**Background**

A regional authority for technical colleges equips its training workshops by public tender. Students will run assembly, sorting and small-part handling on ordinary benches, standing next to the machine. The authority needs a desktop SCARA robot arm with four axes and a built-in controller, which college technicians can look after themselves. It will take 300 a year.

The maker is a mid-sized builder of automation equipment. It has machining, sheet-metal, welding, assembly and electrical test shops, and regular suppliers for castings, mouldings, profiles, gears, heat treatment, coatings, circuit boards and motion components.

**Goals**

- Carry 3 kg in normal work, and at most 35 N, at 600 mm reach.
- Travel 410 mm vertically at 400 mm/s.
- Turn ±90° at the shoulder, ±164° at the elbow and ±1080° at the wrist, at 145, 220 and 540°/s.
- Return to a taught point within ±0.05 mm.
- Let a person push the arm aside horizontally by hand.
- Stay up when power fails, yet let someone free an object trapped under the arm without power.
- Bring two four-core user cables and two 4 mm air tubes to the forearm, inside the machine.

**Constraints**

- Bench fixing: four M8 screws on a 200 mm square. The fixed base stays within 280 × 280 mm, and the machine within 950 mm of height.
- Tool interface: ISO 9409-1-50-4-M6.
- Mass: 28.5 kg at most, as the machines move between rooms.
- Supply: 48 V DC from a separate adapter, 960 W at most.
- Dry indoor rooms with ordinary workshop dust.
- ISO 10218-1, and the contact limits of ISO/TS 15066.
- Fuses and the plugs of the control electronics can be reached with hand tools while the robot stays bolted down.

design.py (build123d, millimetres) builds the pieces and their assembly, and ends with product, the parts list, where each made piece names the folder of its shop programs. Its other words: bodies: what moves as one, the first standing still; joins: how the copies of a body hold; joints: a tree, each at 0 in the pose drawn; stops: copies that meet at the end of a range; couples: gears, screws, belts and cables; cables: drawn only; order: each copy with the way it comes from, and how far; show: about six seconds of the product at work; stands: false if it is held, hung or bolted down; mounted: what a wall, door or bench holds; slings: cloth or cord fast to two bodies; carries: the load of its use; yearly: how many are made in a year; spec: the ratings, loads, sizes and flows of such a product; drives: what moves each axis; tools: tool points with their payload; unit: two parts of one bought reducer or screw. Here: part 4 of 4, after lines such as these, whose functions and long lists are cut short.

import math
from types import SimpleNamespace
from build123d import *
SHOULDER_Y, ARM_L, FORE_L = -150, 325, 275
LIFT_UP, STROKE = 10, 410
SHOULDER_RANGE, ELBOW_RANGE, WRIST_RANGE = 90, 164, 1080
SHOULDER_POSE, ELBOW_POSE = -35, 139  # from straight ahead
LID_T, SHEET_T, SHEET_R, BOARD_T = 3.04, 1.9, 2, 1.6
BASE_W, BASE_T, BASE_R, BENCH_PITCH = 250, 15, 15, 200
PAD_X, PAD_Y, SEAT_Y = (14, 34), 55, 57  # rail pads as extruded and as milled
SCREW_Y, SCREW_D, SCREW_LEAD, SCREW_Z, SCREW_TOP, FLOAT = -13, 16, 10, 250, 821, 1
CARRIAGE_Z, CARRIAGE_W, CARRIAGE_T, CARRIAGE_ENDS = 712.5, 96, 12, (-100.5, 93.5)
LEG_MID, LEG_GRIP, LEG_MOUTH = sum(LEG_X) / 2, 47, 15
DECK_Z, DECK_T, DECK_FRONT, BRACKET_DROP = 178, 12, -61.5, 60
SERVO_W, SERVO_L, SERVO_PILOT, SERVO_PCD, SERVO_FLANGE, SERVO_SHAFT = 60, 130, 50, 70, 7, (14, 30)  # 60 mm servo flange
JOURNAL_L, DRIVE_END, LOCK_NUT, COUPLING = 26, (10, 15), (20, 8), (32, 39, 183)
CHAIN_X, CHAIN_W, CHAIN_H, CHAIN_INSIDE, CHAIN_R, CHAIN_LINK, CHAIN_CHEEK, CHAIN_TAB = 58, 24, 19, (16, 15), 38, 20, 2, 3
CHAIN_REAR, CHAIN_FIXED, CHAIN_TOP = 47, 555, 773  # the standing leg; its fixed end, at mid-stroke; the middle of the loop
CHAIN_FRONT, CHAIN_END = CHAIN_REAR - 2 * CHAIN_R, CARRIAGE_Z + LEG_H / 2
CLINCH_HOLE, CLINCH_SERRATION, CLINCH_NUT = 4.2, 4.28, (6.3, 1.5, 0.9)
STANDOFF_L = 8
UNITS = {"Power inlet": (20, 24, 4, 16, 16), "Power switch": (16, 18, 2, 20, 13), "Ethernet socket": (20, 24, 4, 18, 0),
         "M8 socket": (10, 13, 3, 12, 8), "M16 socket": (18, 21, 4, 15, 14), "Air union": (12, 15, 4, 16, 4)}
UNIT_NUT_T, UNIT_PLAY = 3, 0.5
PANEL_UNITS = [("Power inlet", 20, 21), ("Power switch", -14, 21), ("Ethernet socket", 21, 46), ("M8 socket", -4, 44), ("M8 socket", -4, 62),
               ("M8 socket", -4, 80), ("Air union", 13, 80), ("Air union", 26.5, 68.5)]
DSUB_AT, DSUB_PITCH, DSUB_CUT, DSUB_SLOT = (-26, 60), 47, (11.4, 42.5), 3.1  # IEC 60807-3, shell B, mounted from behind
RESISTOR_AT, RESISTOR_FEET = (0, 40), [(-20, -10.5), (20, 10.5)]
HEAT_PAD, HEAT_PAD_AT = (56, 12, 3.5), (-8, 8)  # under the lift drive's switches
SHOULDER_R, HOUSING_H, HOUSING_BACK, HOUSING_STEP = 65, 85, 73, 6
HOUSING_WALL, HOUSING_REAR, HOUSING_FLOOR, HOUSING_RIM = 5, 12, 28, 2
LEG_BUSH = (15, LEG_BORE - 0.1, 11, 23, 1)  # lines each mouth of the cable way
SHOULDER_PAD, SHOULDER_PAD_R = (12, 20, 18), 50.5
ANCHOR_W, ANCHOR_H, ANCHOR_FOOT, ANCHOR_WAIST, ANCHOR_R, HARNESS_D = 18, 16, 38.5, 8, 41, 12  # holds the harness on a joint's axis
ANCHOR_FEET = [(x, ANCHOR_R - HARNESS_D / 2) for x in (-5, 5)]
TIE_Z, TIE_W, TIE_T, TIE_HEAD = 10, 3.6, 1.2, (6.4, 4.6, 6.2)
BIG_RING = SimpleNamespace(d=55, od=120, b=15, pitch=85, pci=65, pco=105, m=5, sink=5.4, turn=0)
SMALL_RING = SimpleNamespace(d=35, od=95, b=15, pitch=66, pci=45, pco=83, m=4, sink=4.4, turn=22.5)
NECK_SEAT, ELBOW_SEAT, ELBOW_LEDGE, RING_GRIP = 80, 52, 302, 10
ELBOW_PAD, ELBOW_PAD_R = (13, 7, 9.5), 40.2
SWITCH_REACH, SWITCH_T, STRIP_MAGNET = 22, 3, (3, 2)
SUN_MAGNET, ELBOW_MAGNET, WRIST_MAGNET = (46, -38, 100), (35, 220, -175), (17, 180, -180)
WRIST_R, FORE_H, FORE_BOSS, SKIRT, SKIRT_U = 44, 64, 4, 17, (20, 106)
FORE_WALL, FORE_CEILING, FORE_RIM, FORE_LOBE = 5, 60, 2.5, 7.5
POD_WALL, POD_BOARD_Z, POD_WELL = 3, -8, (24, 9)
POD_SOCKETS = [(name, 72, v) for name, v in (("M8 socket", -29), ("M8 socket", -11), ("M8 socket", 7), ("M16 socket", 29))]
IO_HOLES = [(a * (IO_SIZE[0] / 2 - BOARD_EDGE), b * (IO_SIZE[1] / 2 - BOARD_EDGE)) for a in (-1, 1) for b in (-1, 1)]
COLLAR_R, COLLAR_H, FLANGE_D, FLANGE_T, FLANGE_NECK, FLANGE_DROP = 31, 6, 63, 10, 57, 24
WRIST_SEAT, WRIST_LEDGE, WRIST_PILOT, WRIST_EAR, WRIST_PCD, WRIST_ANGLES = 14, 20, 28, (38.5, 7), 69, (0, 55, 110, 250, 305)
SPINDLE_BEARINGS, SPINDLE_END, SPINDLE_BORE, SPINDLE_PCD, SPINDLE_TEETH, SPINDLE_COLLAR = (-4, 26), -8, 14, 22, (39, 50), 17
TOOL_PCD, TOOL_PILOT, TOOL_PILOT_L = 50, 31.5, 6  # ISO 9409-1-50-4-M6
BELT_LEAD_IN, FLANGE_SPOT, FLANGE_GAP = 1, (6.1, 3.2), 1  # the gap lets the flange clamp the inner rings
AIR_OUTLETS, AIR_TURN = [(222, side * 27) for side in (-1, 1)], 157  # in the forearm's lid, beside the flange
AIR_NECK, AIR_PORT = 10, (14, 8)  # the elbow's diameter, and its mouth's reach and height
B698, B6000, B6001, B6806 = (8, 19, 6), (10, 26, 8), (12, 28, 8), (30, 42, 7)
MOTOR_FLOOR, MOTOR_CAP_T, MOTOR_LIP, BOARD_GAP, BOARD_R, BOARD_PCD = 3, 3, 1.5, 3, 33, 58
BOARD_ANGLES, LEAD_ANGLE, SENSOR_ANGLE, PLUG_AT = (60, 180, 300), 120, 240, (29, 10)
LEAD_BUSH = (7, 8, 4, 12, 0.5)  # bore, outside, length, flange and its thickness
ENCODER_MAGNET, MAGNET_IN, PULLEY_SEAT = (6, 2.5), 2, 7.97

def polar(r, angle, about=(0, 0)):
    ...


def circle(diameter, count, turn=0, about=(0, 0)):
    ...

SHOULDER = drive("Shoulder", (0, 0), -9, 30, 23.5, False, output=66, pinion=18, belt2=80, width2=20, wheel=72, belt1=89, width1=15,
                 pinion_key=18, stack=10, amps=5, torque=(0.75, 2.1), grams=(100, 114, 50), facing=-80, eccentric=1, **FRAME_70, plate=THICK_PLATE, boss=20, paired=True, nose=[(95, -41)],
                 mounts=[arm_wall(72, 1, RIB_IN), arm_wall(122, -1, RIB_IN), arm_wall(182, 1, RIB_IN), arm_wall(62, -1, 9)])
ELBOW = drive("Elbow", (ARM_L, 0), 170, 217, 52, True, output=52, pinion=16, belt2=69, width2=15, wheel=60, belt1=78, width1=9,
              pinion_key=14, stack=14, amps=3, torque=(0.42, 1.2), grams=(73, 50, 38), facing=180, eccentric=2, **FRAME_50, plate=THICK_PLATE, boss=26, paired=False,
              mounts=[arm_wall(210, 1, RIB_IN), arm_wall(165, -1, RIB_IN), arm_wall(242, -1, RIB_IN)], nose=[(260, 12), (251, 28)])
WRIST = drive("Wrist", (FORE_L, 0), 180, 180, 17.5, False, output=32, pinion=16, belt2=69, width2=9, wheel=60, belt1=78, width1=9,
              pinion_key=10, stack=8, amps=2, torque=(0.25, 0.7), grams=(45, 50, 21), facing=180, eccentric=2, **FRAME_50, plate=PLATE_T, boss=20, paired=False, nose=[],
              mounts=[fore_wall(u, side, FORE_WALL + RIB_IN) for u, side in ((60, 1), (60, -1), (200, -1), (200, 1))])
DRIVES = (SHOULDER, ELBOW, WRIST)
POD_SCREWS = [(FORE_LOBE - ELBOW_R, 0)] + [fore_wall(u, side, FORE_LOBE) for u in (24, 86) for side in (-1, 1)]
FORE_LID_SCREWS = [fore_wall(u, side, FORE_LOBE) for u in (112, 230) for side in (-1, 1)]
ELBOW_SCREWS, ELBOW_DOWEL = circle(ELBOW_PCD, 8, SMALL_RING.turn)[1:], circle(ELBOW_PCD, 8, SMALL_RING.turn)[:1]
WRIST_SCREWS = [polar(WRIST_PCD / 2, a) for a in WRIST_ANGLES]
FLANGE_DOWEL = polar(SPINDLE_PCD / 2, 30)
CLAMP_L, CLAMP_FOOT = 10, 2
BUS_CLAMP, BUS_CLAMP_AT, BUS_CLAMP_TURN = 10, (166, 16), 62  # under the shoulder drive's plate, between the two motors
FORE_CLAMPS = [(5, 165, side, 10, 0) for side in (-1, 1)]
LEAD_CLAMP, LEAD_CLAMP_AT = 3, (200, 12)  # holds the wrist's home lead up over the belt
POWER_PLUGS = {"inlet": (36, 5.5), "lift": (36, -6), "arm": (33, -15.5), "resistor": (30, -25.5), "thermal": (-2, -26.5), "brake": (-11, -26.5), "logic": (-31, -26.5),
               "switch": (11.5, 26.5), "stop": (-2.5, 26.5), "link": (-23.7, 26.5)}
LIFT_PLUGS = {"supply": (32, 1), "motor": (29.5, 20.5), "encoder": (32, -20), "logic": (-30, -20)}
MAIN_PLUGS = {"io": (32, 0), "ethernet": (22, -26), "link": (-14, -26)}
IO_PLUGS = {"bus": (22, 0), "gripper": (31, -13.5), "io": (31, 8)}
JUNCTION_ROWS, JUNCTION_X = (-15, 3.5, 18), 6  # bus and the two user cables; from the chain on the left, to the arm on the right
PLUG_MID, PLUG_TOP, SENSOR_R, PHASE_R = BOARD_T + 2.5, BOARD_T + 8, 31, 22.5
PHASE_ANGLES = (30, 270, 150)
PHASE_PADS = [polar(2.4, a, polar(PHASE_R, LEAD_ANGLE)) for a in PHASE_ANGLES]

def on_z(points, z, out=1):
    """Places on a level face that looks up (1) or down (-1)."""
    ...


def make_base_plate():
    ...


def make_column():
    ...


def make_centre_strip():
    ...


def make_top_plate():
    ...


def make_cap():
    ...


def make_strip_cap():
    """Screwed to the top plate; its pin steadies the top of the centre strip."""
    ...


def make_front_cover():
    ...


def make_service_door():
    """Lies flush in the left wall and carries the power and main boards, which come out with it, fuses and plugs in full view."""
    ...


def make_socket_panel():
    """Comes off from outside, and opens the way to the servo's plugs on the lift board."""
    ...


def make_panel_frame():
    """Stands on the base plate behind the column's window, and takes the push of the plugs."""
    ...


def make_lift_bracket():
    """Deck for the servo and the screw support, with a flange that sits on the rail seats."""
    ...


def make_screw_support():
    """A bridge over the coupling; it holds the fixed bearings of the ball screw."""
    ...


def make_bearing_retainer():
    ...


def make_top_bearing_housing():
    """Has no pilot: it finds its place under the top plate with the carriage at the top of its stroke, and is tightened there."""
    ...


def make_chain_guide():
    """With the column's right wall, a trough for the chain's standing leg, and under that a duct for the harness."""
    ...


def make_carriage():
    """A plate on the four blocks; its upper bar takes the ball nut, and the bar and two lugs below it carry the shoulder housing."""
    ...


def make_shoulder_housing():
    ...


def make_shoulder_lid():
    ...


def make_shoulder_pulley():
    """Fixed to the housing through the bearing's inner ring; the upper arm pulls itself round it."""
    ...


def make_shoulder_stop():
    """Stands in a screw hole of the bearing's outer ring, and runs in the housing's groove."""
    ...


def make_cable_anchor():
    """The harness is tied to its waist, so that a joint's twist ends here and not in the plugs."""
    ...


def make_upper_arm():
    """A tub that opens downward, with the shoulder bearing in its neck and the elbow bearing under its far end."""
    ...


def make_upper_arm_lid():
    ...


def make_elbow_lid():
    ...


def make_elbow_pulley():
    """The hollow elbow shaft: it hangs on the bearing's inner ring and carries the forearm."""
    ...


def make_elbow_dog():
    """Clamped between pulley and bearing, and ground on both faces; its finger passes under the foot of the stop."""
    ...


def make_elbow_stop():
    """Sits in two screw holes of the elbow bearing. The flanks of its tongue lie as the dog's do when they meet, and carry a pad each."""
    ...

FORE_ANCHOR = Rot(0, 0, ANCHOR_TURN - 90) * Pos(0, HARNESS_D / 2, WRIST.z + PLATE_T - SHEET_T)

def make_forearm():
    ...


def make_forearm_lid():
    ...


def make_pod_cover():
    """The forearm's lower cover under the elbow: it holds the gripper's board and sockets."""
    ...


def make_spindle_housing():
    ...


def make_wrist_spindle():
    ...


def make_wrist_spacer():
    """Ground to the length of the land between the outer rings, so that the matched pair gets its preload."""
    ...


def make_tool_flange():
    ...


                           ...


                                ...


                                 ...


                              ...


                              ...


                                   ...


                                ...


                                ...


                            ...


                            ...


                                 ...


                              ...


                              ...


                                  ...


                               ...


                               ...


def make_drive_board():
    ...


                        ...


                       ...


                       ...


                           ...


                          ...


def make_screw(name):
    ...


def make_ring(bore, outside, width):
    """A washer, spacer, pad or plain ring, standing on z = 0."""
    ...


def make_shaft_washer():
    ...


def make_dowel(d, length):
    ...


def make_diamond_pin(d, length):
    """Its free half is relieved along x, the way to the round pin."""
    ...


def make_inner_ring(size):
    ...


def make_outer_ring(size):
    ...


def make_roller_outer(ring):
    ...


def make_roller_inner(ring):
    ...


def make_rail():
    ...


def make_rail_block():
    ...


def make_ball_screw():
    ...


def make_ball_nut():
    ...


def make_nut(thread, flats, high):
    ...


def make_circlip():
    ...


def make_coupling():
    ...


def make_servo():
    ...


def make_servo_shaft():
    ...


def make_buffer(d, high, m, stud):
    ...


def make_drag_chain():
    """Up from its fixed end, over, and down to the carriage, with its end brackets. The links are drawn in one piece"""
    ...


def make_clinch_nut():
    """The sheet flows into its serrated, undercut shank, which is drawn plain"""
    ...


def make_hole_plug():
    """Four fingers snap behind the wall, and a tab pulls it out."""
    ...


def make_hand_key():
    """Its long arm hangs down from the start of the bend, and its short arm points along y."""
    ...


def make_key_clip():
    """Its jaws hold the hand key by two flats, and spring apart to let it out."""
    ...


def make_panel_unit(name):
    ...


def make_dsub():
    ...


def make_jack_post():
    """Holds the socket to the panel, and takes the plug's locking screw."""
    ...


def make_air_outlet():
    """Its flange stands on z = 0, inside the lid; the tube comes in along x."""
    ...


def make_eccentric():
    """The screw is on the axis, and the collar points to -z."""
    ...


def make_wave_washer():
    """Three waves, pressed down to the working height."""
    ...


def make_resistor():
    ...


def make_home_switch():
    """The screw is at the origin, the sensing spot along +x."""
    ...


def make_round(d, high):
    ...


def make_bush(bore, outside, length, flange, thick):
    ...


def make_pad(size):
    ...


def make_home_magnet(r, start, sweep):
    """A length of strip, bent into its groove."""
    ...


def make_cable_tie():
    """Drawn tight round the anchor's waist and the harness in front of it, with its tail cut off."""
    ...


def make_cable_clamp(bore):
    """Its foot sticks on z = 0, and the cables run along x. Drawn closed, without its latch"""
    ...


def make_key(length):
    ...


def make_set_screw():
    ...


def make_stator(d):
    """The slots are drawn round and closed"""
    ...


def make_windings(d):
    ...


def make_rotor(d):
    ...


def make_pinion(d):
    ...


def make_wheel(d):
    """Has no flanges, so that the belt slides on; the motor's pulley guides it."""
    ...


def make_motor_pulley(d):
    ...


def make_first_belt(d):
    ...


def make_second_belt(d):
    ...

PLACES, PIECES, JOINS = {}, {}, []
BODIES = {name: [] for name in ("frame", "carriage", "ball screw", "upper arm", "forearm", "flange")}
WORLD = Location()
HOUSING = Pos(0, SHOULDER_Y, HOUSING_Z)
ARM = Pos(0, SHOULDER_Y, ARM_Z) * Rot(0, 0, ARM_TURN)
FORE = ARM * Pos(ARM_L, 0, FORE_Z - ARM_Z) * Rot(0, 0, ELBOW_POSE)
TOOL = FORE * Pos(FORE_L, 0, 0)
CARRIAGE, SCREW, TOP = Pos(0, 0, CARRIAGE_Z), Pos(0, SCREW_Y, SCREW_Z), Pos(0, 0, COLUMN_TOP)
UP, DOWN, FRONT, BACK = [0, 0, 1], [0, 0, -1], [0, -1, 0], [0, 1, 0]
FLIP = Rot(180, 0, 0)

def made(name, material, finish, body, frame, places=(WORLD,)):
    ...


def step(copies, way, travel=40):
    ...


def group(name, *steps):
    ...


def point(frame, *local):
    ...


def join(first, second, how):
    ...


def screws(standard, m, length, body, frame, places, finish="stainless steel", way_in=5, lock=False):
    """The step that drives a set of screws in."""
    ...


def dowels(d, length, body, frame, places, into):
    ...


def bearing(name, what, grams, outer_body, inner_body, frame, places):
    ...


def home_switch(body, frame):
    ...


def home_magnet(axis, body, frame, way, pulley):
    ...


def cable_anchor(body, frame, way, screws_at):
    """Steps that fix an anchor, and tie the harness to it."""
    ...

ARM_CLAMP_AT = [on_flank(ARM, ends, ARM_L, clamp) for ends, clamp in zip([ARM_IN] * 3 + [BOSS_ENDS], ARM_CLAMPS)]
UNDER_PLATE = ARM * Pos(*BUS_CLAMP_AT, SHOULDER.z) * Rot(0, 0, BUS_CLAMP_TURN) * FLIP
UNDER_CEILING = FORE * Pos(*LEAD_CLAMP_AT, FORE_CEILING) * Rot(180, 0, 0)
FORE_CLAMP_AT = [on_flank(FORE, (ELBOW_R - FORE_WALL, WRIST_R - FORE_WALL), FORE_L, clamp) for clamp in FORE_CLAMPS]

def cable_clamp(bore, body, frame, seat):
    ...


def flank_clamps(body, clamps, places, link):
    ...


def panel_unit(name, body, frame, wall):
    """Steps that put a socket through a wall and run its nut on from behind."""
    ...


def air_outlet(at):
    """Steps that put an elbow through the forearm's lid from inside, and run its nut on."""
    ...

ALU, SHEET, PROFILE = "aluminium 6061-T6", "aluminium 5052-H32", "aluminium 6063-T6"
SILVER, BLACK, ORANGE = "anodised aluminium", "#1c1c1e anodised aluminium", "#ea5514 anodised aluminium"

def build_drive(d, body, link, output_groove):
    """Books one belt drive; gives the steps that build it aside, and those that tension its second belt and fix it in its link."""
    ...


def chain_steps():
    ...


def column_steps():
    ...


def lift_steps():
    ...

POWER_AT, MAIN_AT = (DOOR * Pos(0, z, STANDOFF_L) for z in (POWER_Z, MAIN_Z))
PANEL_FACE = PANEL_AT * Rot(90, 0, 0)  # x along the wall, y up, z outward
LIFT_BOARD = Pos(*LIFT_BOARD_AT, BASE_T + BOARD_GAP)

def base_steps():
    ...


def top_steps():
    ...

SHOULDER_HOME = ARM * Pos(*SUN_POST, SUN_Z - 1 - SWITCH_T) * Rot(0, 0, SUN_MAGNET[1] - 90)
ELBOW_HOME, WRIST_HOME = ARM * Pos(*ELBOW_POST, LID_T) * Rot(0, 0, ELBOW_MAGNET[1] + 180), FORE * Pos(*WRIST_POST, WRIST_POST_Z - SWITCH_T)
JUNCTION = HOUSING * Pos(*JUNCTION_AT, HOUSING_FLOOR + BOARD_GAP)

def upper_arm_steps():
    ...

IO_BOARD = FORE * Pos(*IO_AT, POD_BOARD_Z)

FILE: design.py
AIR_OUTLET_AT = [FORE * Pos(u, v, LID_T) * Rot(0, 0, math.copysign(AIR_TURN, v)) for u, v in AIR_OUTLETS]

def forearm_steps():
    body = "forearm"
    arm = made("Forearm", ALU, SILVER, body, FORE)
    housing = made("Spindle housing", ALU, SILVER, body, TOOL)
    spindle = made("Wrist spindle", ALU, SILVER, "flange", TOOL)
    outer, inner = bearing("Wrist bearing", "angular contact ball bearing 71806, 30 x 42 x 7, universally matched, light preload, 4.4 kN", 24, body, "flange", TOOL,
                           [Pos(0, 0, z) for z in SPINDLE_BEARINGS])
    spacer = made("Wrist spacer", ALU, SILVER, "flange", TOOL * Pos(0, 0, SPINDLE_BEARINGS[0] + B6806[2]))
    join(inner, spindle, "press")  # back to back: each outer ring is held against the housing's land
    sockets = [s for name, u, v in POD_SOCKETS for s in panel_unit(name, body, FORE * Pos(u, v, -SKIRT) * FLIP, POD_WALL)]
    aside, fixing = build_drive(WRIST, body, FORE, 0)
    wrist = group("wrist", {"put": housing},
                  group("spindle", {"put": spindle}, dowels(3, 10, "flange", TOOL, on_z([FLANGE_DOWEL], SPINDLE_END + 6, -1), spindle),
                        home_magnet("Wrist", "flange", TOOL * Pos(0, 0, SPINDLE_TEETH[1] - STRIP_MAGNET[1]), UP, spindle), step(outer[1:] + inner[1:], DOWN, 50), step(spacer, DOWN, 45)),
                  step(["@spindle"], UP, 50), step(outer[:1] + inner[:1], DOWN, 20))
    # The spindle goes into the slack belt on the bench, in full view. Both are lowered into the forearm together, and the belt is tensioned last.
    aside["steps"] += [wrist, step(["@wrist"], DOWN, 70)]
    return [group(body, {"put": arm}, step(home_switch(body, WRIST_HOME), DOWN, 70), screws("ISO4762", 3, 8, body, WRIST_HOME, [FLIP]), step(cable_clamp(LEAD_CLAMP, body, UNDER_CEILING, arm), DOWN, 70),
                  aside, step(["@wrist drive"], DOWN, 90), screws("ISO4762", 3, 16, body, TOOL, on_z(WRIST_SCREWS, WRIST_SEAT - WRIST_EAR[1], -1)), *fixing,
                  *flank_clamps(body, FORE_CLAMPS, FORE_CLAMP_AT, arm)),
            step([f"@{body}"], DOWN, 20), screws("ISO4762", 4, 16, body, FORE, on_z(ELBOW_SCREWS, FORE_CEILING, -1)), *cable_anchor(body, FORE * FORE_ANCHOR, DOWN, on_z(ANCHOR_FEET, 0, -1)),
            group("forearm lid", {"put": made("Forearm lid", SHEET, SILVER, body, FORE)}, *[s for at in AIR_OUTLET_AT for s in air_outlet(at)]),
            step(["@forearm lid"], DOWN, 30), screws("ISO10642", 3, 8, body, FORE, on_z(FORE_LID_SCREWS, 0, -1)),
            group("pod", {"put": made("Pod cover", ALU, SILVER, body, FORE)}, *sockets, step(made("Forearm board", "FR4", "green", body, IO_BOARD), UP, 20),
                  screws("ISO7380", 3, 6, body, IO_BOARD, on_z(IO_HOLES, BOARD_T))),
            step(["@pod"], DOWN, 30), screws("ISO7380", 3, 25, body, FORE, on_z(POD_SCREWS, -SKIRT, -1), "blackened steel"),
            step(made("Tool flange", ALU, BLACK, "flange", TOOL), DOWN, 20),
            screws("ISO4762", 3, 12, "flange", TOOL, on_z(circle(SPINDLE_PCD, 6), TOOL_PILOT_L + FLANGE_SPOT[1] - FLANGE_DROP, -1), lock=True)]


ORDER = column_steps() + lift_steps() + chain_steps() + base_steps() + top_steps() + upper_arm_steps() + forearm_steps()


# ================================================================ cables
BEND, BUNDLE_BEND, BUNDLE_R = 3.2, 20, 4.5  # bend radius of a cable in diameters, and of a bundle; the five strands lie on this circle in the chain
HARNESS_TURN, HARNESS_LAY = 190, ((5, 0), (4.5, 82.5), (4.5, -82.5), (4, 149.5), (4, -149.5))  # in the arm: diameter and place of the bus, the user cables and the air tubes
SHEATH, RED, BLUE, GREY = "black rubber", "red plastic", "blue plastic", "grey plastic"


def run(body, frame, *points, r=0):
    return [(body, (frame * Pos(*p)).position, r) for p in points]


def lead(body, frame, length):
    """Leaves a plug or a pad along the frame's z."""
    return run(body, frame, (0, 0, 0), (0, 0, length))


def edge_plug(board, at, angle):
    return board * Location((*at, PLUG_MID), (0, 0, angle)) * Rot(0, 90, 0)


def bus_plug(board, side):
    return edge_plug(board, (PLUG_AT[0], side * PLUG_AT[1]), 0)


def sensor_plug(board):
    return edge_plug(board, polar(SENSOR_R, SENSOR_ANGLE), SENSOR_ANGLE)


def top_plug(board, at, dx=0, dy=0):
    return board * Pos(at[0] + dx, at[1] + dy, PLUG_TOP)


def behind_panel(k, dy=0):
    name, x, z = PANEL_UNITS[k]
    return PANEL_FACE * Pos(x, z + dy, SHEET_T - UNITS[name][3]) * FLIP


def behind_pod(k):
    name, u, v = POD_SOCKETS[k]
    return FORE * Pos(u, v, UNITS[name][3] - SKIRT)


def clamped(body, at, bore, before=CLAMP_L, after=CLAMP_L, across=0):
    """The straight through a clamp."""
    return run(body, at, *[(x, across, CLAMP_FOOT + bore / 2) for x in (-before, after)])


def strand(middle, aside):
    """Follows a bundle's middle line, so far aside; its bends are concentric with the bundle's."""
    way = [(middle[0][0], middle[0][1] + aside, 0)]
    for (_, a, _), (body, b, r), (_, c, _) in zip(middle, middle[1:], middle[2:]):
        u, v = (b - a).normalized(), (c - b).normalized()
        mitre = aside - u * (aside.dot(u + v) / u.dot(u + v))
        way.append((body, b + mitre, (r or BUNDLE_BEND) - aside.dot((v - u * v.dot(u)).normalized())))
        aside = mitre - v * mitre.dot(v)
    return way + [(middle[-1][0], middle[-1][1] + aside, 0)]


def run_on(way, before, after):
    """Lengthens both ends."""
    first, last = ((body, a + (a - b).normalized() * length, 0) for ((body, a, _), (_, b, _)), length in ((way[:2], before), (way[:-3:-1], after)))
    return [first, *way[1:-1], last]


def trunk(k, before, after):
    """One of five strands from the base to the shoulder housing. Strands 2 and 3 lie outermost in the chain's loop."""
    return run_on(strand(TRUNK, Vector(*polar(BUNDLE_R, 72 * k - 90))), before, after)


def harness(k, before, after, part=slice(None)):
    """One of five strands from the anchor over the shoulder to the anchor under the elbow."""
    d, angle = HARNESS_LAY[k]
    return run_on(strand(HARNESS, Vector(*polar((HARNESS_D - d) / 2, HARNESS_TURN + angle)))[part], before, after)


def junction(row, side, length):
    """From the chain on the left (-1), to the arm on the right (1)."""
    return lead("carriage", top_plug(JUNCTION, (side * JUNCTION_X, JUNCTION_ROWS[row])), length)


def cable(d, finish, *legs):
    """Joins the legs, and rounds each corner."""
    way = [corner for leg in legs for corner in leg]
    through = [(way[0][0], way[0][1], way[1][1] - way[0][1])]
    for (_, a, _), (body, b, r), (_, c, _) in zip(way, way[1:], way[2:]):
        u, v, r = (b - a).normalized(), (c - b).normalized(), r or BEND * d
        half = math.radians(u.get_angle(v)) / 2
        arc = [(body, b - u * r * math.tan(half), u), (body, b + (v - u) * r * math.tan(half / 2) / (2 * math.cos(half)), u + v), (body, b + v * r * math.tan(half), v)]
        for p in arc if half > 0.3 else arc[::2]:
            through += [p] * ((p[1] - through[-1][1]).length > 1)
    through = [p for p in through if (p[1] - way[-1][1]).length > 1] + [(way[-1][0], way[-1][1], way[-1][1] - way[-2][1])]
    return {"d": d, "finish": finish, "through": [[body, [round(v, 2) for v in p], [round(v, 4) for v in u.normalized()]] for body, p, u in through]}


def motor_leads(d):
    """Three wires from the windings, through the cap, to their pads."""
    top = MOTOR_CAP_T + BOARD_GAP + d.height - d.stack_z - d.stack - d.overhang
    return [cable(1, finish, run(d.body, d.board_at, (*polar(0.8, a, polar(d.coil_r, LEAD_ANGLE)), -top), (*pad, 0))) for a, pad, finish in zip(PHASE_ANGLES, PHASE_PADS, (RED, SHEATH, BLUE))]


F, C, U, L = "frame", "carriage", "upper arm", "forearm"
SERVO_PLUG = Pos(0, SCREW_Y + SERVO_W / 2 + 5, DECK_Z - DECK_T - SERVO_L + 21)
RIGHTWARD, LEFTWARD = Rot(0, 90, 0), Rot(0, -90, 0)
SWITCH_SIDE = Location((4, 4, SWITCH_T / 2), (-90, 0, 0))
RESISTOR = Pos(*RESISTOR_AT, BASE_T + 8)

AIR_IN = Location((AIR_PORT[0], 0, AIR_PORT[1]), (0, 90, 0))

# Up the duct and the chain, and from the chain's end through the carriage's right leg
TRUNK = (run(F, WORLD, (CHAIN_X, CHAIN_REAR, DECK_Z - DECK_T)) + run(C, WORLD, *[(CHAIN_X, y, CHAIN_TOP + CHAIN_R) for y in (CHAIN_REAR, CHAIN_FRONT)], r=CHAIN_R)
         + run(C, CARRIAGE, (CHAIN_X, CHAIN_FRONT, 0), (LEG_MID, CHAIN_FRONT - CHAIN_X + LEG_MID, 0), (LEG_MID, SHOULDER_Y + HOUSING_BACK - HOUSING_REAR, 0)))
# Down the shoulder's axis, along the left flank from clamp to clamp, over the elbow bearing and down its axis. The bus leaves it in the middle, for the two drives.
IN_CLAMP = [clamped(U, at, HARNESS_D) for at in ARM_CLAMP_AT]
NEAR = run(C, HOUSING, (0, 0, HOUSING_FLOOR + TIE_Z + TIE_W)) + run(U, ARM, (0, 0, 31), (31, 44, 15)) + IN_CLAMP[0] + run(U, ARM, (72, 51, 13), (101, 44, 13)) + IN_CLAMP[1]
FAR = (IN_CLAMP[2] + run(U, ARM, (244, 42, 30)) + IN_CLAMP[3] + run(U, ARM, (293, 34, 66), (ARM_L, 0, 57))
       + run(L, FORE * FORE_ANCHOR, (0, -HARNESS_D / 2, TIE_Z - TIE_W)))
HARNESS = NEAR + run(U, ARM, (182, 47, 14)) + FAR

CABLES = [
    # Power and bus, up the chain to the junction board and on to the shoulder
    cable(5, SHEATH, lead(F, top_plug(POWER_AT, POWER_PLUGS["arm"]), 8), run(F, WORLD, (1, 33, 53), (64, 21, 41), (51, 25, 97)), trunk(2, 14, 11),
          run(C, HOUSING, (31, 38, 52), (-21, 15, 66)), junction(0, -1, 13)[::-1]),
    cable(5, SHEATH, junction(0, 1, 3), run(C, HOUSING, (-38, -3, 70)), harness(0, 18, 1, slice(len(NEAR))), run(U, ARM, (163, 39, 14)),
          clamped(U, UNDER_PLATE, BUS_CLAMP, 14, 12, -2.5)[::-1], run(U, ARM, (151, -20, 21), (143, -34, 43), (139, -40, 54)), lead(U, bus_plug(SHOULDER.board_at, -1), 12)[::-1]),
    # On to the elbow
    cable(5, SHEATH, lead(U, bus_plug(SHOULDER.board_at, 1), 14), run(U, ARM, (152, -33, 40), (152, -33, 33), (153, -27, 21)), lead(U, bus_plug(ELBOW.board_at, 1), 14)[::-1]),
    # On to the wrist
    cable(5, SHEATH, lead(U, bus_plug(ELBOW.board_at, -1), 12), run(U, ARM, (152, -7, 7), (163, 5, 15)), clamped(U, UNDER_PLATE, BUS_CLAMP, 5, 13, 2.5), run(U, ARM, (206, 42, 20)),
          harness(0, 0, 16, slice(-len(FAR), None)), run(L, FORE, (24, 5, 11), (44, 7, 28)), lead(L, bus_plug(WRIST.board_at, -1), 8)[::-1]),
    # On to the forearm board
    cable(5, SHEATH, lead(L, bus_plug(WRIST.board_at, 1), 4), run(L, FORE, (9, -1, 57), (23, 0, 28)), lead(L, top_plug(IO_BOARD, IO_PLUGS["bus"]), 7)[::-1]),
    # User cables, to the junction board and on to the pod
    cable(4.5, GREY, lead(F, behind_panel(4), 10), run(F, WORLD, (12, 19, 77), (17, 34, 92), (38, 43, 113)), trunk(3, 35, 10), run(C, HOUSING, (25, 41, 54), (-27, 20, 63)),
          junction(1, -1, 11)[::-1]),
    cable(4.5, GREY, lead(F, behind_panel(5), 8), run(F, WORLD, (27, 20, 88), (23, 38, 91), (36, 51, 109)), trunk(4, 9, 11), run(C, HOUSING, (19, 43, 51), (-39, 31, 58)),
          junction(2, -1, 7)[::-1]),
    cable(4.5, GREY, junction(1, 1, 10), run(C, HOUSING, (-3, 1, 75)), harness(1, 9, 6), run(L, FORE, (-11, -8, 0), (9, -26, 9), (39, -15, 20)), lead(L, behind_pod(1), 12)[::-1]),
    cable(4.5, GREY, junction(2, 1, 10), run(C, HOUSING, (-26, 23, 58)), harness(2, 13, 13), run(L, FORE, (31, -21, 9), (63, -43, 7), (71, -23, 12)), lead(L, behind_pod(2), 16)[::-1]),
    # Air tubes
    cable(4, BLUE, lead(F, behind_panel(6), 28), run(F, WORLD, (5, 29, 97), (18, 33, 119), (46, 41, 141)), trunk(1, 12, 6), run(C, HOUSING, (18, 17, 54), (12, 9, 55)), harness(3, 10, 2),
          run(L, FORE, (-2, -6, 6), (32, -15, 4), (58, -21, 4)), clamped(L, FORE_CLAMP_AT[0], FORE_CLAMPS[0][0]), lead(L, AIR_OUTLET_AT[0] * AIR_IN, 8)[::-1]),
    cable(4, BLUE, lead(F, behind_panel(7), 15), run(F, WORLD, (15, 41, 91), (8, 34, 117), (49, 40, 150)), trunk(0, 6, 7), run(C, HOUSING, (20, 31, 50), (13, 19, 54)), harness(4, 14, 1),
          run(L, FORE, (2, -6, 7), (38, 11, 5), (84, 25, 6)), clamped(L, FORE_CLAMP_AT[1], FORE_CLAMPS[1][0]), lead(L, AIR_OUTLET_AT[1] * AIR_IN, 4)[::-1]),
    # Home switches
    cable(2, GREY, lead(U, SHOULDER_HOME * SWITCH_SIDE, 4), run(U, ARM, (51, 43, 44), (68, 36, 52), (91, 30, 61)), lead(U, sensor_plug(SHOULDER.board_at), 5)[::-1]),
    cable(2, GREY, lead(U, ELBOW_HOME * SWITCH_SIDE, 5), run(U, ARM, (273, -27, 4), (243, -47, 7)), lead(U, sensor_plug(ELBOW.board_at), 6)[::-1]),
    cable(2, GREY, lead(L, WRIST_HOME * SWITCH_SIDE, 7), run(L, FORE, (234, 13, 57)), clamped(L, UNDER_CEILING, LEAD_CLAMP)[::-1], run(L, FORE, (185, 14, 58)),
          lead(L, sensor_plug(WRIST.board_at), 8)[::-1]),
    # Gripper and I/O sockets
    cable(3, SHEATH, lead(L, top_plug(IO_BOARD, IO_PLUGS["gripper"]), 18), lead(L, behind_pod(0), 8)[::-1]),
    cable(4, SHEATH, lead(L, top_plug(IO_BOARD, IO_PLUGS["io"]), 18), run(L, FORE, (46, 47, 18)), lead(L, behind_pod(3), 12)[::-1]),
    # Every lead from the door has a loop that lets the door swing right open about its rear edge. Supply, 2.5 mm2
    cable(3.5, SHEATH, lead(F, top_plug(POWER_AT, POWER_PLUGS["inlet"], -3.6), 8), run(F, WORLD, (-2, 48, 106), (18, 54, 118), (28, 48, 88)), lead(F, behind_panel(0, 3), 11)[::-1]),
    cable(3.5, RED, lead(F, top_plug(POWER_AT, POWER_PLUGS["inlet"], 3.6), 8), run(F, WORLD, (-43, 42, 71), (2, 57, 121), (21, 47, 80)), lead(F, behind_panel(0, -3), 13)[::-1]),
    # Power switch and stop circuit
    cable(2.5, SHEATH, lead(F, top_plug(POWER_AT, POWER_PLUGS["switch"]), 6), run(F, WORLD, (-11, 21, 122), (18, 21, 148), (29, 15, 131)), lead(F, behind_panel(1), 11)[::-1]),
    cable(2.5, SHEATH, lead(F, top_plug(POWER_AT, POWER_PLUGS["stop"]), 10), run(F, WORLD, (1, 35, 146), (6, 42, 123), (6, 32, 61)), lead(F, behind_panel(3), 4)[::-1]),
    # Ethernet
    cable(4, GREY, lead(F, top_plug(MAIN_AT, MAIN_PLUGS["ethernet"]), 6), run(F, WORLD, (46, 34, 150), (46, 35, 122), (37, 38, 69)), lead(F, behind_panel(2), 7)[::-1]),
    # Inputs and outputs
    cable(5, GREY, lead(F, top_plug(MAIN_AT, MAIN_PLUGS["io"], 0, -12), 8), run(F, WORLD, (-32, 34, 125), (27, 39, 166), (38, 26, 145), (41, 3, 96)),
          lead(F, PANEL_FACE * Pos(*DSUB_AT, -10) * FLIP, 16)[::-1]),
    # Power board to main board
    cable(2.5, SHEATH, lead(F, top_plug(POWER_AT, POWER_PLUGS["link"]), 10), lead(F, top_plug(MAIN_AT, MAIN_PLUGS["link"]), 10)[::-1]),
    # Braking resistor and its thermal switch
    cable(2, RED, lead(F, top_plug(POWER_AT, POWER_PLUGS["resistor"], -2), 7), run(F, WORLD, (-41, 32, 37), (-32, 48, 48), (-54, 59, 45)),
          lead(F, RESISTOR * LEFTWARD * Pos(0, 0, 33), 19)[::-1]),
    cable(2, RED, lead(F, top_plug(POWER_AT, POWER_PLUGS["resistor"], 2), 14), run(F, WORLD, (10, 46, 56), (50, 55, 73), (56, 54, 66)),
          lead(F, RESISTOR * RIGHTWARD * Pos(0, 0, 33), 16)[::-1]),
    cable(2, GREY, lead(F, top_plug(POWER_AT, POWER_PLUGS["thermal"]), 9), run(F, WORLD, (-46, 14, 56), (-46, 39, 89), (-43, 55, 93)),
          lead(F, RESISTOR * Pos(-8, 0, 9) * LEFTWARD, 7)[::-1]),
    # Brake
    cable(2.5, SHEATH, lead(F, top_plug(POWER_AT, POWER_PLUGS["brake"]), 9), run(F, WORLD, (-44, -9, 40), (-36, 12, 109), (-28, 25, 109)),
          lead(F, SERVO_PLUG * LEFTWARD * Pos(-8, 0, 10), 9)[::-1]),
    # Power, 1.5 mm2, and logic supply and bus to the lift board
    cable(3, RED, lead(F, top_plug(POWER_AT, POWER_PLUGS["lift"], -2.5), 5), run(F, WORLD, (-5, 26, 79), (37, 18, 104), (47, 10, 99)),
          lead(F, top_plug(LIFT_BOARD, LIFT_PLUGS["supply"], -2.5), 7)[::-1]),
    cable(3, SHEATH, lead(F, top_plug(POWER_AT, POWER_PLUGS["lift"], 2.5), 7), run(F, WORLD, (4, 27, 89), (23, 17, 101), (42, -5, 102)),
          lead(F, top_plug(LIFT_BOARD, LIFT_PLUGS["supply"], 2.5), 51)[::-1]),
    cable(2.5, GREY, lead(F, top_plug(POWER_AT, POWER_PLUGS["logic"]), 16), run(F, WORLD, (-20, -42, 82), (-44, -53, 101), (-62, -45, 65), (-49, -37, 38)),
          lead(F, edge_plug(LIFT_BOARD, LIFT_PLUGS["logic"], 180), 12)[::-1]),
    # The servo's encoder and its three phases, 1.5 mm2, plugged in through the socket window
    cable(2.5, GREY, lead(F, SERVO_PLUG * RIGHTWARD * Pos(-9, 0, 10), 40), run(F, WORLD, (48, -3, 55), (41, -27, 39)), lead(F, top_plug(LIFT_BOARD, LIFT_PLUGS["encoder"]), 6)[::-1]),
    cable(3, RED, lead(F, SERVO_PLUG * RIGHTWARD * Pos(1, 0, 10), 7), run(F, WORLD, (35, 8, 43)), lead(F, top_plug(LIFT_BOARD, LIFT_PLUGS["motor"], 0, -5), 4)[::-1]),
    cable(3, SHEATH, lead(F, SERVO_PLUG * RIGHTWARD * Pos(5, 0, 10), 6), run(F, WORLD, (28, 15, 45)), lead(F, top_plug(LIFT_BOARD, LIFT_PLUGS["motor"], 0, 0), 6)[::-1]),
    cable(3, BLUE, lead(F, SERVO_PLUG * RIGHTWARD * Pos(9, 0, 10), 5), run(F, WORLD, (34, 16, 40)), lead(F, top_plug(LIFT_BOARD, LIFT_PLUGS["motor"], 0, 5), 7)[::-1]),
    *[wire for d in DRIVES for wire in motor_leads(d)]]


def copies(name, piece):
    return [place * piece for place in PLACES[name]]


if __name__ == "__main__":
    assembly = Compound(children=[
        *copies("Column", make_column()),  # Column
        *copies("Profile rail", make_rail()),  # Profile rail
        *copies("Rail block", make_rail_block()),  # Rail block
        *copies("Cap screw M4x16", make_screw("ISO4762 M4x16")),  # Cap screw M4x16
        *copies("Carriage", make_carriage()),  # Carriage
        *copies("Shoulder housing", make_shoulder_housing()),  # Shoulder housing
        *copies("Cable bush", make_bush(*LEG_BUSH)),  # Cable bush
        *copies("Ball screw", make_ball_screw()),  # Ball screw
        *copies("Ball nut", make_ball_nut()),  # Ball nut
        *copies("Screw support", make_screw_support()),  # Screw support
        *copies("Screw bearing outer ring", make_outer_ring(B6001)),  # Screw bearing outer ring
        *copies("Screw bearing inner ring", make_inner_ring(B6001)),  # Screw bearing inner ring
        *copies("Bearing retainer", make_bearing_retainer()),  # Bearing retainer
        *copies("Lock nut", make_nut(B6001[0], LOCK_NUT[0] - 3, LOCK_NUT[1])),  # Lock nut
        *copies("Lower buffer", make_buffer(20, 25, 6, 10)),  # Lower buffer
        *copies("Coupling", make_coupling()),  # Coupling
        *copies("Drag chain", make_drag_chain()),  # Drag chain
        *copies("Chain guide", make_chain_guide()),  # Chain guide
        *copies("Clinch nut", make_clinch_nut()),  # Clinch nut
        *copies("Button screw M3x20", make_screw("ISO7380 M3x20")),  # Button screw M3x20
        *copies("Lift bracket", make_lift_bracket()),  # Lift bracket
        *copies("Lift motor", make_servo()),  # Lift motor
        *copies("Lift motor shaft", make_servo_shaft()),  # Lift motor shaft
        *copies("Diamond pin", make_diamond_pin(5, 16)),  # Diamond pin
        *copies("Dowel 5x16", make_dowel(5, 16)),  # Dowel 5x16
        *copies("Cap screw M6x60", make_screw("ISO4762 M6x60")),  # Cap screw M6x60
        *copies("Cap screw M4x12", make_screw("ISO4762 M4x12")),  # Cap screw M4x12
        *copies("Cap screw M5x20", make_screw("ISO4762 M5x20")),  # Cap screw M5x20
        *copies("Cap screw M3x10", make_screw("ISO4762 M3x10")),  # Cap screw M3x10
        *copies("Cap screw M5x16", make_screw("ISO4762 M5x16")),  # Cap screw M5x16
        *copies("Cap screw M4x12, thread lock", make_screw("ISO4762 M4x12")),  # Cap screw M4x12, thread lock
        *copies("Base plate", make_base_plate()),  # Base plate
        *copies("Board spacer", make_ring(3.2, 6, BOARD_GAP)),  # Board spacer
        *copies("Lift board", make_lift_board()),  # Lift board
        *copies("Drive board", make_drive_board()),  # Drive board
        *copies("Braking resistor", make_resistor()),  # Braking resistor
        *copies("Service door", make_service_door()),  # Service door
        *copies("Standoff", make_ring(3, CLINCH_HOLE, STANDOFF_L)),  # Standoff
        *copies("Power board", make_power_board()),  # Power board
        *copies("Main board", make_main_board()),  # Main board
        *copies("Heat pad", make_pad(HEAT_PAD)),  # Heat pad
        *copies("Panel frame", make_panel_frame()),  # Panel frame
        *copies("Socket panel", make_socket_panel()),  # Socket panel
        *copies("IO socket", make_dsub()),  # IO socket
        *copies("Jack post", make_jack_post()),  # Jack post
        *copies("Front cover", make_front_cover()),  # Front cover
        *copies("Power inlet", make_panel_unit("Power inlet")),  # Power inlet
        *copies("Panel nut M20x1", make_nut(20, 23, UNIT_NUT_T)),  # Panel nut M20x1
        *copies("Power switch", make_panel_unit("Power switch")),  # Power switch
        *copies("Panel nut M16x1", make_nut(16, 19, UNIT_NUT_T)),  # Panel nut M16x1
        *copies("Ethernet socket", make_panel_unit("Ethernet socket")),  # Ethernet socket
        *copies("M8 socket", make_panel_unit("M8 socket")),  # M8 socket
        *copies("Panel nut M10x0.75", make_nut(10, 13, UNIT_NUT_T)),  # Panel nut M10x0.75
        *copies("Air union", make_panel_unit("Air union")),  # Air union
        *copies("Panel nut M12x1", make_nut(12, 15, UNIT_NUT_T)),  # Panel nut M12x1
        *copies("Cap screw M3x12", make_screw("ISO4762 M3x12")),  # Cap screw M3x12
        *copies("Cap screw M4x8", make_screw("ISO4762 M4x8")),  # Cap screw M4x8
        *copies("Button screw M3x6", make_screw("ISO7380 M3x6")),  # Button screw M3x6
        *copies("Cap screw M3x8", make_screw("ISO4762 M3x8")),  # Cap screw M3x8
        *copies("Cap screw M6x20", make_screw("ISO4762 M6x20")),  # Cap screw M6x20
        *copies("Button screw M3x8", make_screw("ISO7380 M3x8")),  # Button screw M3x8
        *copies("Centre strip", make_centre_strip()),  # Centre strip
        *copies("Top plate", make_top_plate()),  # Top plate
        *copies("Top bearing housing", make_top_bearing_housing()),  # Top bearing housing
        *copies("Top bearing outer ring", make_outer_ring(B6000)),  # Top bearing outer ring
        *copies("Top bearing inner ring", make_inner_ring(B6000)),  # Top bearing inner ring
        *copies("Circlip", make_circlip()),  # Circlip
        *copies("Upper buffer", make_buffer(15, 15, 4, 8)),  # Upper buffer
        *copies("Strip cap", make_strip_cap()),  # Strip cap
        *copies("Cap", make_cap()),  # Cap
        *copies("Hole plug", make_hole_plug()),  # Hole plug
        *copies("Key clip", make_key_clip()),  # Key clip
        *copies("Hand key", make_hand_key()),  # Hand key
        *copies("Countersunk screw M3x10", make_screw("ISO10642 M3x10")),  # Countersunk screw M3x10
        *copies("Upper arm", make_upper_arm()),  # Upper arm
        *copies("Shoulder bearing outer ring", make_roller_outer(BIG_RING)),  # Shoulder bearing outer ring
        *copies("Shoulder bearing inner ring", make_roller_inner(BIG_RING)),  # Shoulder bearing inner ring
        *copies("Shoulder pulley", make_shoulder_pulley()),  # Shoulder pulley
        *copies("Elbow bearing outer ring", make_roller_outer(SMALL_RING)),  # Elbow bearing outer ring
        *copies("Elbow bearing inner ring", make_roller_inner(SMALL_RING)),  # Elbow bearing inner ring
        *copies("Elbow pulley", make_elbow_pulley()),  # Elbow pulley
        *copies("Shoulder stop", make_shoulder_stop()),  # Shoulder stop
        *copies("Cap screw M5x35, thread lock", make_screw("ISO4762 M5x35")),  # Cap screw M5x35, thread lock
        *copies("Shoulder stop pad", make_pad(SHOULDER_PAD)),  # Shoulder stop pad
        *copies("Cable anchor", make_cable_anchor()),  # Cable anchor
        *copies("Cable tie", make_cable_tie()),  # Cable tie
        *copies("Junction board", make_junction_board()),  # Junction board
        *copies("Shoulder home magnet", make_home_magnet(*SUN_MAGNET)),  # Shoulder home magnet
        *copies("Cap screw M4x20", make_screw("ISO4762 M4x20")),  # Cap screw M4x20
        *copies("Elbow stop", make_elbow_stop()),  # Elbow stop
        *copies("Elbow stop pad", make_pad(ELBOW_PAD)),  # Elbow stop pad
        *copies("Elbow dog", make_elbow_dog()),  # Elbow dog
        *copies("Cap screw M4x30", make_screw("ISO4762 M4x30")),  # Cap screw M4x30
        *copies("Countersunk screw M4x25, thread lock", make_screw("ISO10642 M4x25")),  # Countersunk screw M4x25, thread lock
        *copies("Dowel 4x12", make_dowel(4, 12)),  # Dowel 4x12
        *copies("Elbow home magnet", make_home_magnet(*ELBOW_MAGNET)),  # Elbow home magnet
        *copies("Shoulder motor housing", make_shoulder_motor_housing()),  # Shoulder motor housing
        *copies("Shoulder motor stator", make_stator(SHOULDER)),  # Shoulder motor stator
        *copies("Shoulder motor windings", make_windings(SHOULDER)),  # Shoulder motor windings
        *copies("Shoulder motor rotor", make_rotor(SHOULDER)),  # Shoulder motor rotor
        *copies("Shoulder rotor shaft", make_shoulder_rotor_shaft()),  # Shoulder rotor shaft
        *copies("Motor bearing outer ring", make_outer_ring(B698)),  # Motor bearing outer ring
        *copies("Motor bearing inner ring", make_inner_ring(B698)),  # Motor bearing inner ring
        *copies("Large motor cap", make_large_motor_cap()),  # Large motor cap
        *copies("Lead bush", make_bush(*LEAD_BUSH)),  # Lead bush
        *copies("Encoder magnet", make_round(*ENCODER_MAGNET)),  # Encoder magnet
        *copies("Shoulder drive plate", make_shoulder_drive_plate()),  # Shoulder drive plate
        *copies("Paired bearing outer ring", make_outer_ring(B6001)),  # Paired bearing outer ring
        *copies("Paired bearing inner ring", make_inner_ring(B6001)),  # Paired bearing inner ring
        *copies("Countershaft bearing outer ring", make_outer_ring(B6001)),  # Countershaft bearing outer ring
        *copies("Countershaft bearing inner ring", make_inner_ring(B6001)),  # Countershaft bearing inner ring
        *copies("Bearing spacer", make_bearing_spacer()),  # Bearing spacer
        *copies("Long bearing spacer", make_long_bearing_spacer()),  # Long bearing spacer
        *copies("Shoulder countershaft", make_shoulder_countershaft()),  # Shoulder countershaft
        *copies("Shoulder pinion", make_pinion(SHOULDER)),  # Shoulder pinion
        *copies("Large belt wheel", make_wheel(SHOULDER)),  # Large belt wheel
        *copies("Large motor pulley", make_motor_pulley(SHOULDER)),  # Large motor pulley
        *copies("Set screw, thread lock", make_set_screw()),  # Set screw, thread lock
        *copies("Key 18", make_key(18)),  # Key 18
        *copies("Key 14", make_key(14)),  # Key 14
        *copies("Shaft washer", make_shaft_washer()),  # Shaft washer
        *copies("Shoulder first belt", make_first_belt(SHOULDER)),  # Shoulder first belt
        *copies("Shoulder second belt", make_second_belt(SHOULDER)),  # Shoulder second belt
        *copies("Countersunk screw M5x12, thread lock", make_screw("ISO10642 M5x12")),  # Countersunk screw M5x12, thread lock
        *copies("Button screw M3x10, thread lock", make_screw("ISO7380 M3x10")),  # Button screw M3x10, thread lock
        *copies("Washer M4", make_ring(4.3, 9, 0.8)),  # Washer M4
        *copies("Belt eccentric", make_eccentric()),  # Belt eccentric
        *copies("Cap screw M4x20, thread lock", make_screw("ISO4762 M4x20")),  # Cap screw M4x20, thread lock
        *copies("Cap screw M4x25, thread lock", make_screw("ISO4762 M4x25")),  # Cap screw M4x25, thread lock
        *copies("Wave washer", make_wave_washer()),  # Wave washer
        *copies("Cap screw M4x16, thread lock", make_screw("ISO4762 M4x16")),  # Cap screw M4x16, thread lock
        *copies("Elbow motor housing", make_elbow_motor_housing()),  # Elbow motor housing
        *copies("Elbow motor stator", make_stator(ELBOW)),  # Elbow motor stator
        *copies("Elbow motor windings", make_windings(ELBOW)),  # Elbow motor windings
        *copies("Elbow motor rotor", make_rotor(ELBOW)),  # Elbow motor rotor
        *copies("Elbow rotor shaft", make_elbow_rotor_shaft()),  # Elbow rotor shaft
        *copies("Small motor cap", make_small_motor_cap()),  # Small motor cap
        *copies("Elbow drive plate", make_elbow_drive_plate()),  # Elbow drive plate
        *copies("Elbow countershaft", make_elbow_countershaft()),  # Elbow countershaft
        *copies("Elbow pinion", make_pinion(ELBOW)),  # Elbow pinion
        *copies("Small belt wheel", make_wheel(WRIST)),  # Small belt wheel

        *copies("Small motor pulley", make_motor_pulley(WRIST)),  # Small motor pulley
        *copies("Key 8", make_key(8)),  # Key 8
        *copies("Elbow first belt", make_first_belt(ELBOW)),  # Elbow first belt
        *copies("Elbow second belt", make_second_belt(ELBOW)),  # Elbow second belt
        *copies("Home switch", make_home_switch()),  # Home switch
        *copies("Cable clamp 12", make_cable_clamp(12)),  # Cable clamp 12
        *copies("Cable clamp 10", make_cable_clamp(10)),  # Cable clamp 10
        *copies("Shoulder lid", make_shoulder_lid()),  # Shoulder lid
        *copies("Countersunk screw M3x8", make_screw("ISO10642 M3x8")),  # Countersunk screw M3x8
        *copies("Elbow lid", make_elbow_lid()),  # Elbow lid
        *copies("Upper arm lid", make_upper_arm_lid()),  # Upper arm lid
        *copies("Forearm", make_forearm()),  # Forearm
        *copies("Spindle housing", make_spindle_housing()),  # Spindle housing
        *copies("Wrist spindle", make_wrist_spindle()),  # Wrist spindle
        *copies("Wrist home magnet", make_home_magnet(*WRIST_MAGNET)),  # Wrist home magnet
        *copies("Wrist bearing outer ring", make_outer_ring(B6806)),  # Wrist bearing outer ring
        *copies("Wrist bearing inner ring", make_inner_ring(B6806)),  # Wrist bearing inner ring
        *copies("Wrist spacer", make_wrist_spacer()),  # Wrist spacer
        *copies("Dowel 3x10", make_dowel(3, 10)),  # Dowel 3x10
        *copies("M16 socket", make_panel_unit("M16 socket")),  # M16 socket
        *copies("Panel nut M18x0.75", make_nut(18, 20, UNIT_NUT_T)),  # Panel nut M18x0.75
        *copies("Air outlet", make_air_outlet()),  # Air outlet
        *copies("Cap screw M3x16", make_screw("ISO4762 M3x16")),  # Cap screw M3x16
        *copies("Wrist motor housing", make_wrist_motor_housing()),  # Wrist motor housing
        *copies("Wrist motor stator", make_stator(WRIST)),  # Wrist motor stator
        *copies("Wrist motor windings", make_windings(WRIST)),  # Wrist motor windings
        *copies("Wrist motor rotor", make_rotor(WRIST)),  # Wrist motor rotor
        *copies("Wrist rotor shaft", make_wrist_rotor_shaft()),  # Wrist rotor shaft
        *copies("Wrist drive plate", make_wrist_drive_plate()),  # Wrist drive plate
        *copies("Wrist countershaft", make_wrist_countershaft()),  # Wrist countershaft
        *copies("Wrist pinion", make_pinion(WRIST)),  # Wrist pinion
        *copies("Key 10", make_key(10)),  # Key 10
        *copies("Wrist first belt", make_first_belt(WRIST)),  # Wrist first belt
        *copies("Wrist second belt", make_second_belt(WRIST)),  # Wrist second belt
        *copies("Cable clamp 5", make_cable_clamp(5)),  # Cable clamp 5
        *copies("Cable clamp 3", make_cable_clamp(3)),  # Cable clamp 3
        *copies("Forearm lid", make_forearm_lid()),  # Forearm lid
        *copies("Pod cover", make_pod_cover()),  # Pod cover
        *copies("Forearm board", make_forearm_board()),  # Forearm board
        *copies("Button screw M3x25", make_screw("ISO7380 M3x25")),  # Button screw M3x25
        *copies("Tool flange", make_tool_flange()),  # Tool flange
        *copies("Cap screw M3x12, thread lock", make_screw("ISO4762 M3x12")),  # Cap screw M3x12, thread lock
    ])


def belt_joints(d):
    low = d.name.lower()
    return [{"name": f"{low} {which}", "type": "hinge", "on": d.body, "moves": f"{low} {which}", "at": point(d.at, x, 0, d.boss / 2), "axis": UP}
            for which, x in (("countershaft", 0), ("rotor", d.c1))]


def belt_couples(d, output):
    low = d.name.lower()
    return [{"follows": f"{low} countershaft", "drive": low, "between": [d.parts.pinion, output], "belt": d.parts.belts[1]},
            {"follows": f"{low} rotor", "drive": f"{low} countershaft", "between": [d.parts.driver, d.parts.wheel], "belt": d.parts.belts[0]}]


def belt_drive(d, speed):
    """The motor's torque through both belts, which lose 5% together."""
    return {"joint": d.name.lower(), "by": [d.parts.stator, d.parts.rotor], "rated": round(0.95 * d.torque[0] * d.ratio, 1), "peak": round(0.95 * d.torque[1] * d.ratio, 1), "speed": speed}


product = {
    "name": "Desktop SCARA robot arm, four axes",
    "yearly": 300,
    "pieces": PIECES,
    "bodies": BODIES,
    "joins": JOINS,
    "joints": [
        {"name": "lift", "type": "slide", "on": "frame", "moves": "carriage", "at": [0, SEAT_Y, CARRIAGE_Z], "axis": UP, "range": [LIFT_UP - STROKE, LIFT_UP]},
        {"name": "ball screw", "type": "hinge", "on": "frame", "moves": "ball screw", "at": point(SCREW, 0, 0, -B6001[2]), "axis": UP},
        {"name": "shoulder", "type": "hinge", "on": "carriage", "moves": "upper arm", "at": point(ARM, 0, 0, NECK_SEAT + BIG_RING.b / 2), "axis": UP,
         "range": [-SHOULDER_RANGE - SHOULDER_POSE, SHOULDER_RANGE - SHOULDER_POSE]},
        {"name": "elbow", "type": "hinge", "on": "upper arm", "moves": "forearm", "at": point(ARM, ARM_L, 0, ELBOW_SEAT - SMALL_RING.b / 2), "axis": UP,
         "range": [-ELBOW_RANGE - ELBOW_POSE, ELBOW_RANGE - ELBOW_POSE]},
        {"name": "wrist", "type": "hinge", "on": "forearm", "moves": "flange", "at": point(TOOL, 0, 0, WRIST_SEAT), "axis": UP, "range": [-WRIST_RANGE, WRIST_RANGE]},
        *[joint for d in DRIVES for joint in belt_joints(d)]],
    "couples": [{"follows": "ball screw", "drive": "lift", "ratio": -360 / SCREW_LEAD, "between": ["Ball screw-1", "Ball nut-1"], "unit": True},
                *belt_couples(SHOULDER, "Shoulder pulley-1"), *belt_couples(ELBOW, "Elbow pulley-1"), *belt_couples(WRIST, "Wrist spindle-1")],
    "stops": [{"joint": "lift", "at": LIFT_UP, "between": ["Carriage-1", "Upper buffer-1"]}, {"joint": "lift", "at": LIFT_UP - STROKE, "between": ["Carriage-1", "Lower buffer-1"]}],
    # Cushioned stops lie past the controller's ranges, and neither loads a belt pulley's rim. The shoulder's steel pin meets its pads at 91 degrees: an overrun at full
    # speed and load (6.7 J) squeezes one by a quarter, at 2.8 kN. The elbow's steel dog meets its pads at 165 degrees: 2.5 J, three tenths, 2.4 kN. The wrist has no stop.
    # Homing: each home magnet is a strip that covers one side of its joint's zero, so the switch tells at once which way zero lies. The lift goes first; then elbow, shoulder
    # and wrist each creep toward zero, to the strip's end, and the rotor's encoder gives the exact place. No search runs outward, and the wrist's turns back the way it came.
    "slings": [["Drag chain-1", "frame", "carriage"]],  # a chain of hinged links, fast at both ends, whose loop rolls at half the carriage's speed
    "drives": [{"joint": "lift", "by": ["Lift motor-1", "Lift motor shaft-1"], "rated": 700, "peak": 1400, "speed": 400, "brake": True},
               belt_drive(SHOULDER, 145), belt_drive(ELBOW, 220), belt_drive(WRIST, 540)],
    "tools": [{"on": "Tool flange-1", "at": point(TOOL, 0, 0, -FLANGE_DROP), "payload_kg": 3}],
    "carries": [{"on": ["Tool flange-1"], "newtons": 35}],  # the greatest payload, 3.5 kg
    # Rails: 48 V 20 A from the adapter, through the inlet (2.5 mm2, XT60) and a 20 A blade fuse to the power board;
    #        motor power 48 V, behind two solid-state stop channels in series. Each starts softly and trips on overcurrent, and the second is also the
    #        breaker of its branch: lift 15 A (1.5 mm2, XT30), arm 7.5 A (0.75 mm2, Micro-Fit 8.5 A);
    #        logic 48 V, not cut by a stop, behind a 2 A blade fuse and the power switch, to every board, so that encoders and gripper stay alive;
    #        24 V 1 A from it on the power board, for main board, stop loop and brake; 12 V and 3.3 V on each drive; 24 V 1 A on the forearm board for the gripper.
    # Lift motor: lift board on the base plate (11 A rated, 30 A peak in the phases), three wires of 1.5 mm2; its encoder (5 V, RS-485) by the grey cable to that board.
    # Brake, 24 V 0.3 A: the power board's brake output, by the brake cable. It lifts only while the controller asks for it, both stop channels are on and
    #        no breaker in the lift's supply has tripped. Nothing lifts it by hand: to free something under the arm, pull the cap's plug and wind the ball screw
    #        with the 5 mm key from the column's back against the brake (2.5 N m), which holds the arm as soon as the key is let go.
    # Shoulder, elbow and wrist motors (5, 3 and 2 A peak): the drive board on each motor, three wires through its cap; each reads its rotor's magnet, and its home switch
    #        by a grey cable. They hang on one cable (motor power, logic, return, CAN pair), which parts at the junction board, as the user cables do.
    # Stop button: outside, on the stop socket. The controller sees either contact open at once and brakes the axes; 0.5 s later that contact's channel cuts the motor power
    #        without it (stop category 1). Without motor power the drives short their phases. Each channel is tried alone at every start.
    # Braking resistor: the power board's chopper, from 55.3 V; its thermal switch opens both stop channels.
    # Ethernet and I/O sockets (12 in, 12 out of 100 mA, on the user's 24 V): main board. Gripper and tool sockets (8 in, 8 out): forearm board. No fan.
    # Air: two tubes from the panel's unions to the outlets beside the flange. While a tool is coupled to them, the controller keeps the wrist within 170 degrees.
    # Cables in the chain are continuous-flex, bent at 8 diameters or more; they are tied to both of its ends, and into one bundle in the duct. Through shoulder and elbow they
    #        are loose torsion cores in a braid, held on both sides of each joint: by an anchor on the axis, and by a clamp in the upper arm. No plug takes any twist.
    # Plug housings go on after threading, and the panel's units have plugs or tabs on their backs. No two of the power board's plugs are alike, so none fits another's header.
    # Power board, fuses and main board are on the service door, and are plugged up with the door open; the lift board is plugged up through the socket window.
    "cables": CABLES,
    "order": ORDER,
    "show": [{"move": {"lift": -150, "shoulder": -15, "elbow": -75, "wrist": 90}, "seconds": 1.2},
             {"move": {"lift": -380}, "seconds": 0.8}, {"move": {"lift": -180}, "seconds": 0.7},
             {"move": {"shoulder": 95, "elbow": -205, "wrist": -270}, "seconds": 1.5},
             {"move": {"lift": -380}, "seconds": 0.7}, {"move": {"lift": -180}, "seconds": 0.7},
             {"move": {"lift": 0, "shoulder": 0, "elbow": 0, "wrist": 0}, "seconds": 1.5}],
    "stands": False,
    "mounted": ["Base plate-1"],
    "spec": {"grams": 28500, "volts": 48, "watts": 960, "mates": [["Base plate-1", f"holes {BENCH_PITCH}"], ["Tool flange-1", f"PCD {TOOL_PCD}"]]},
}
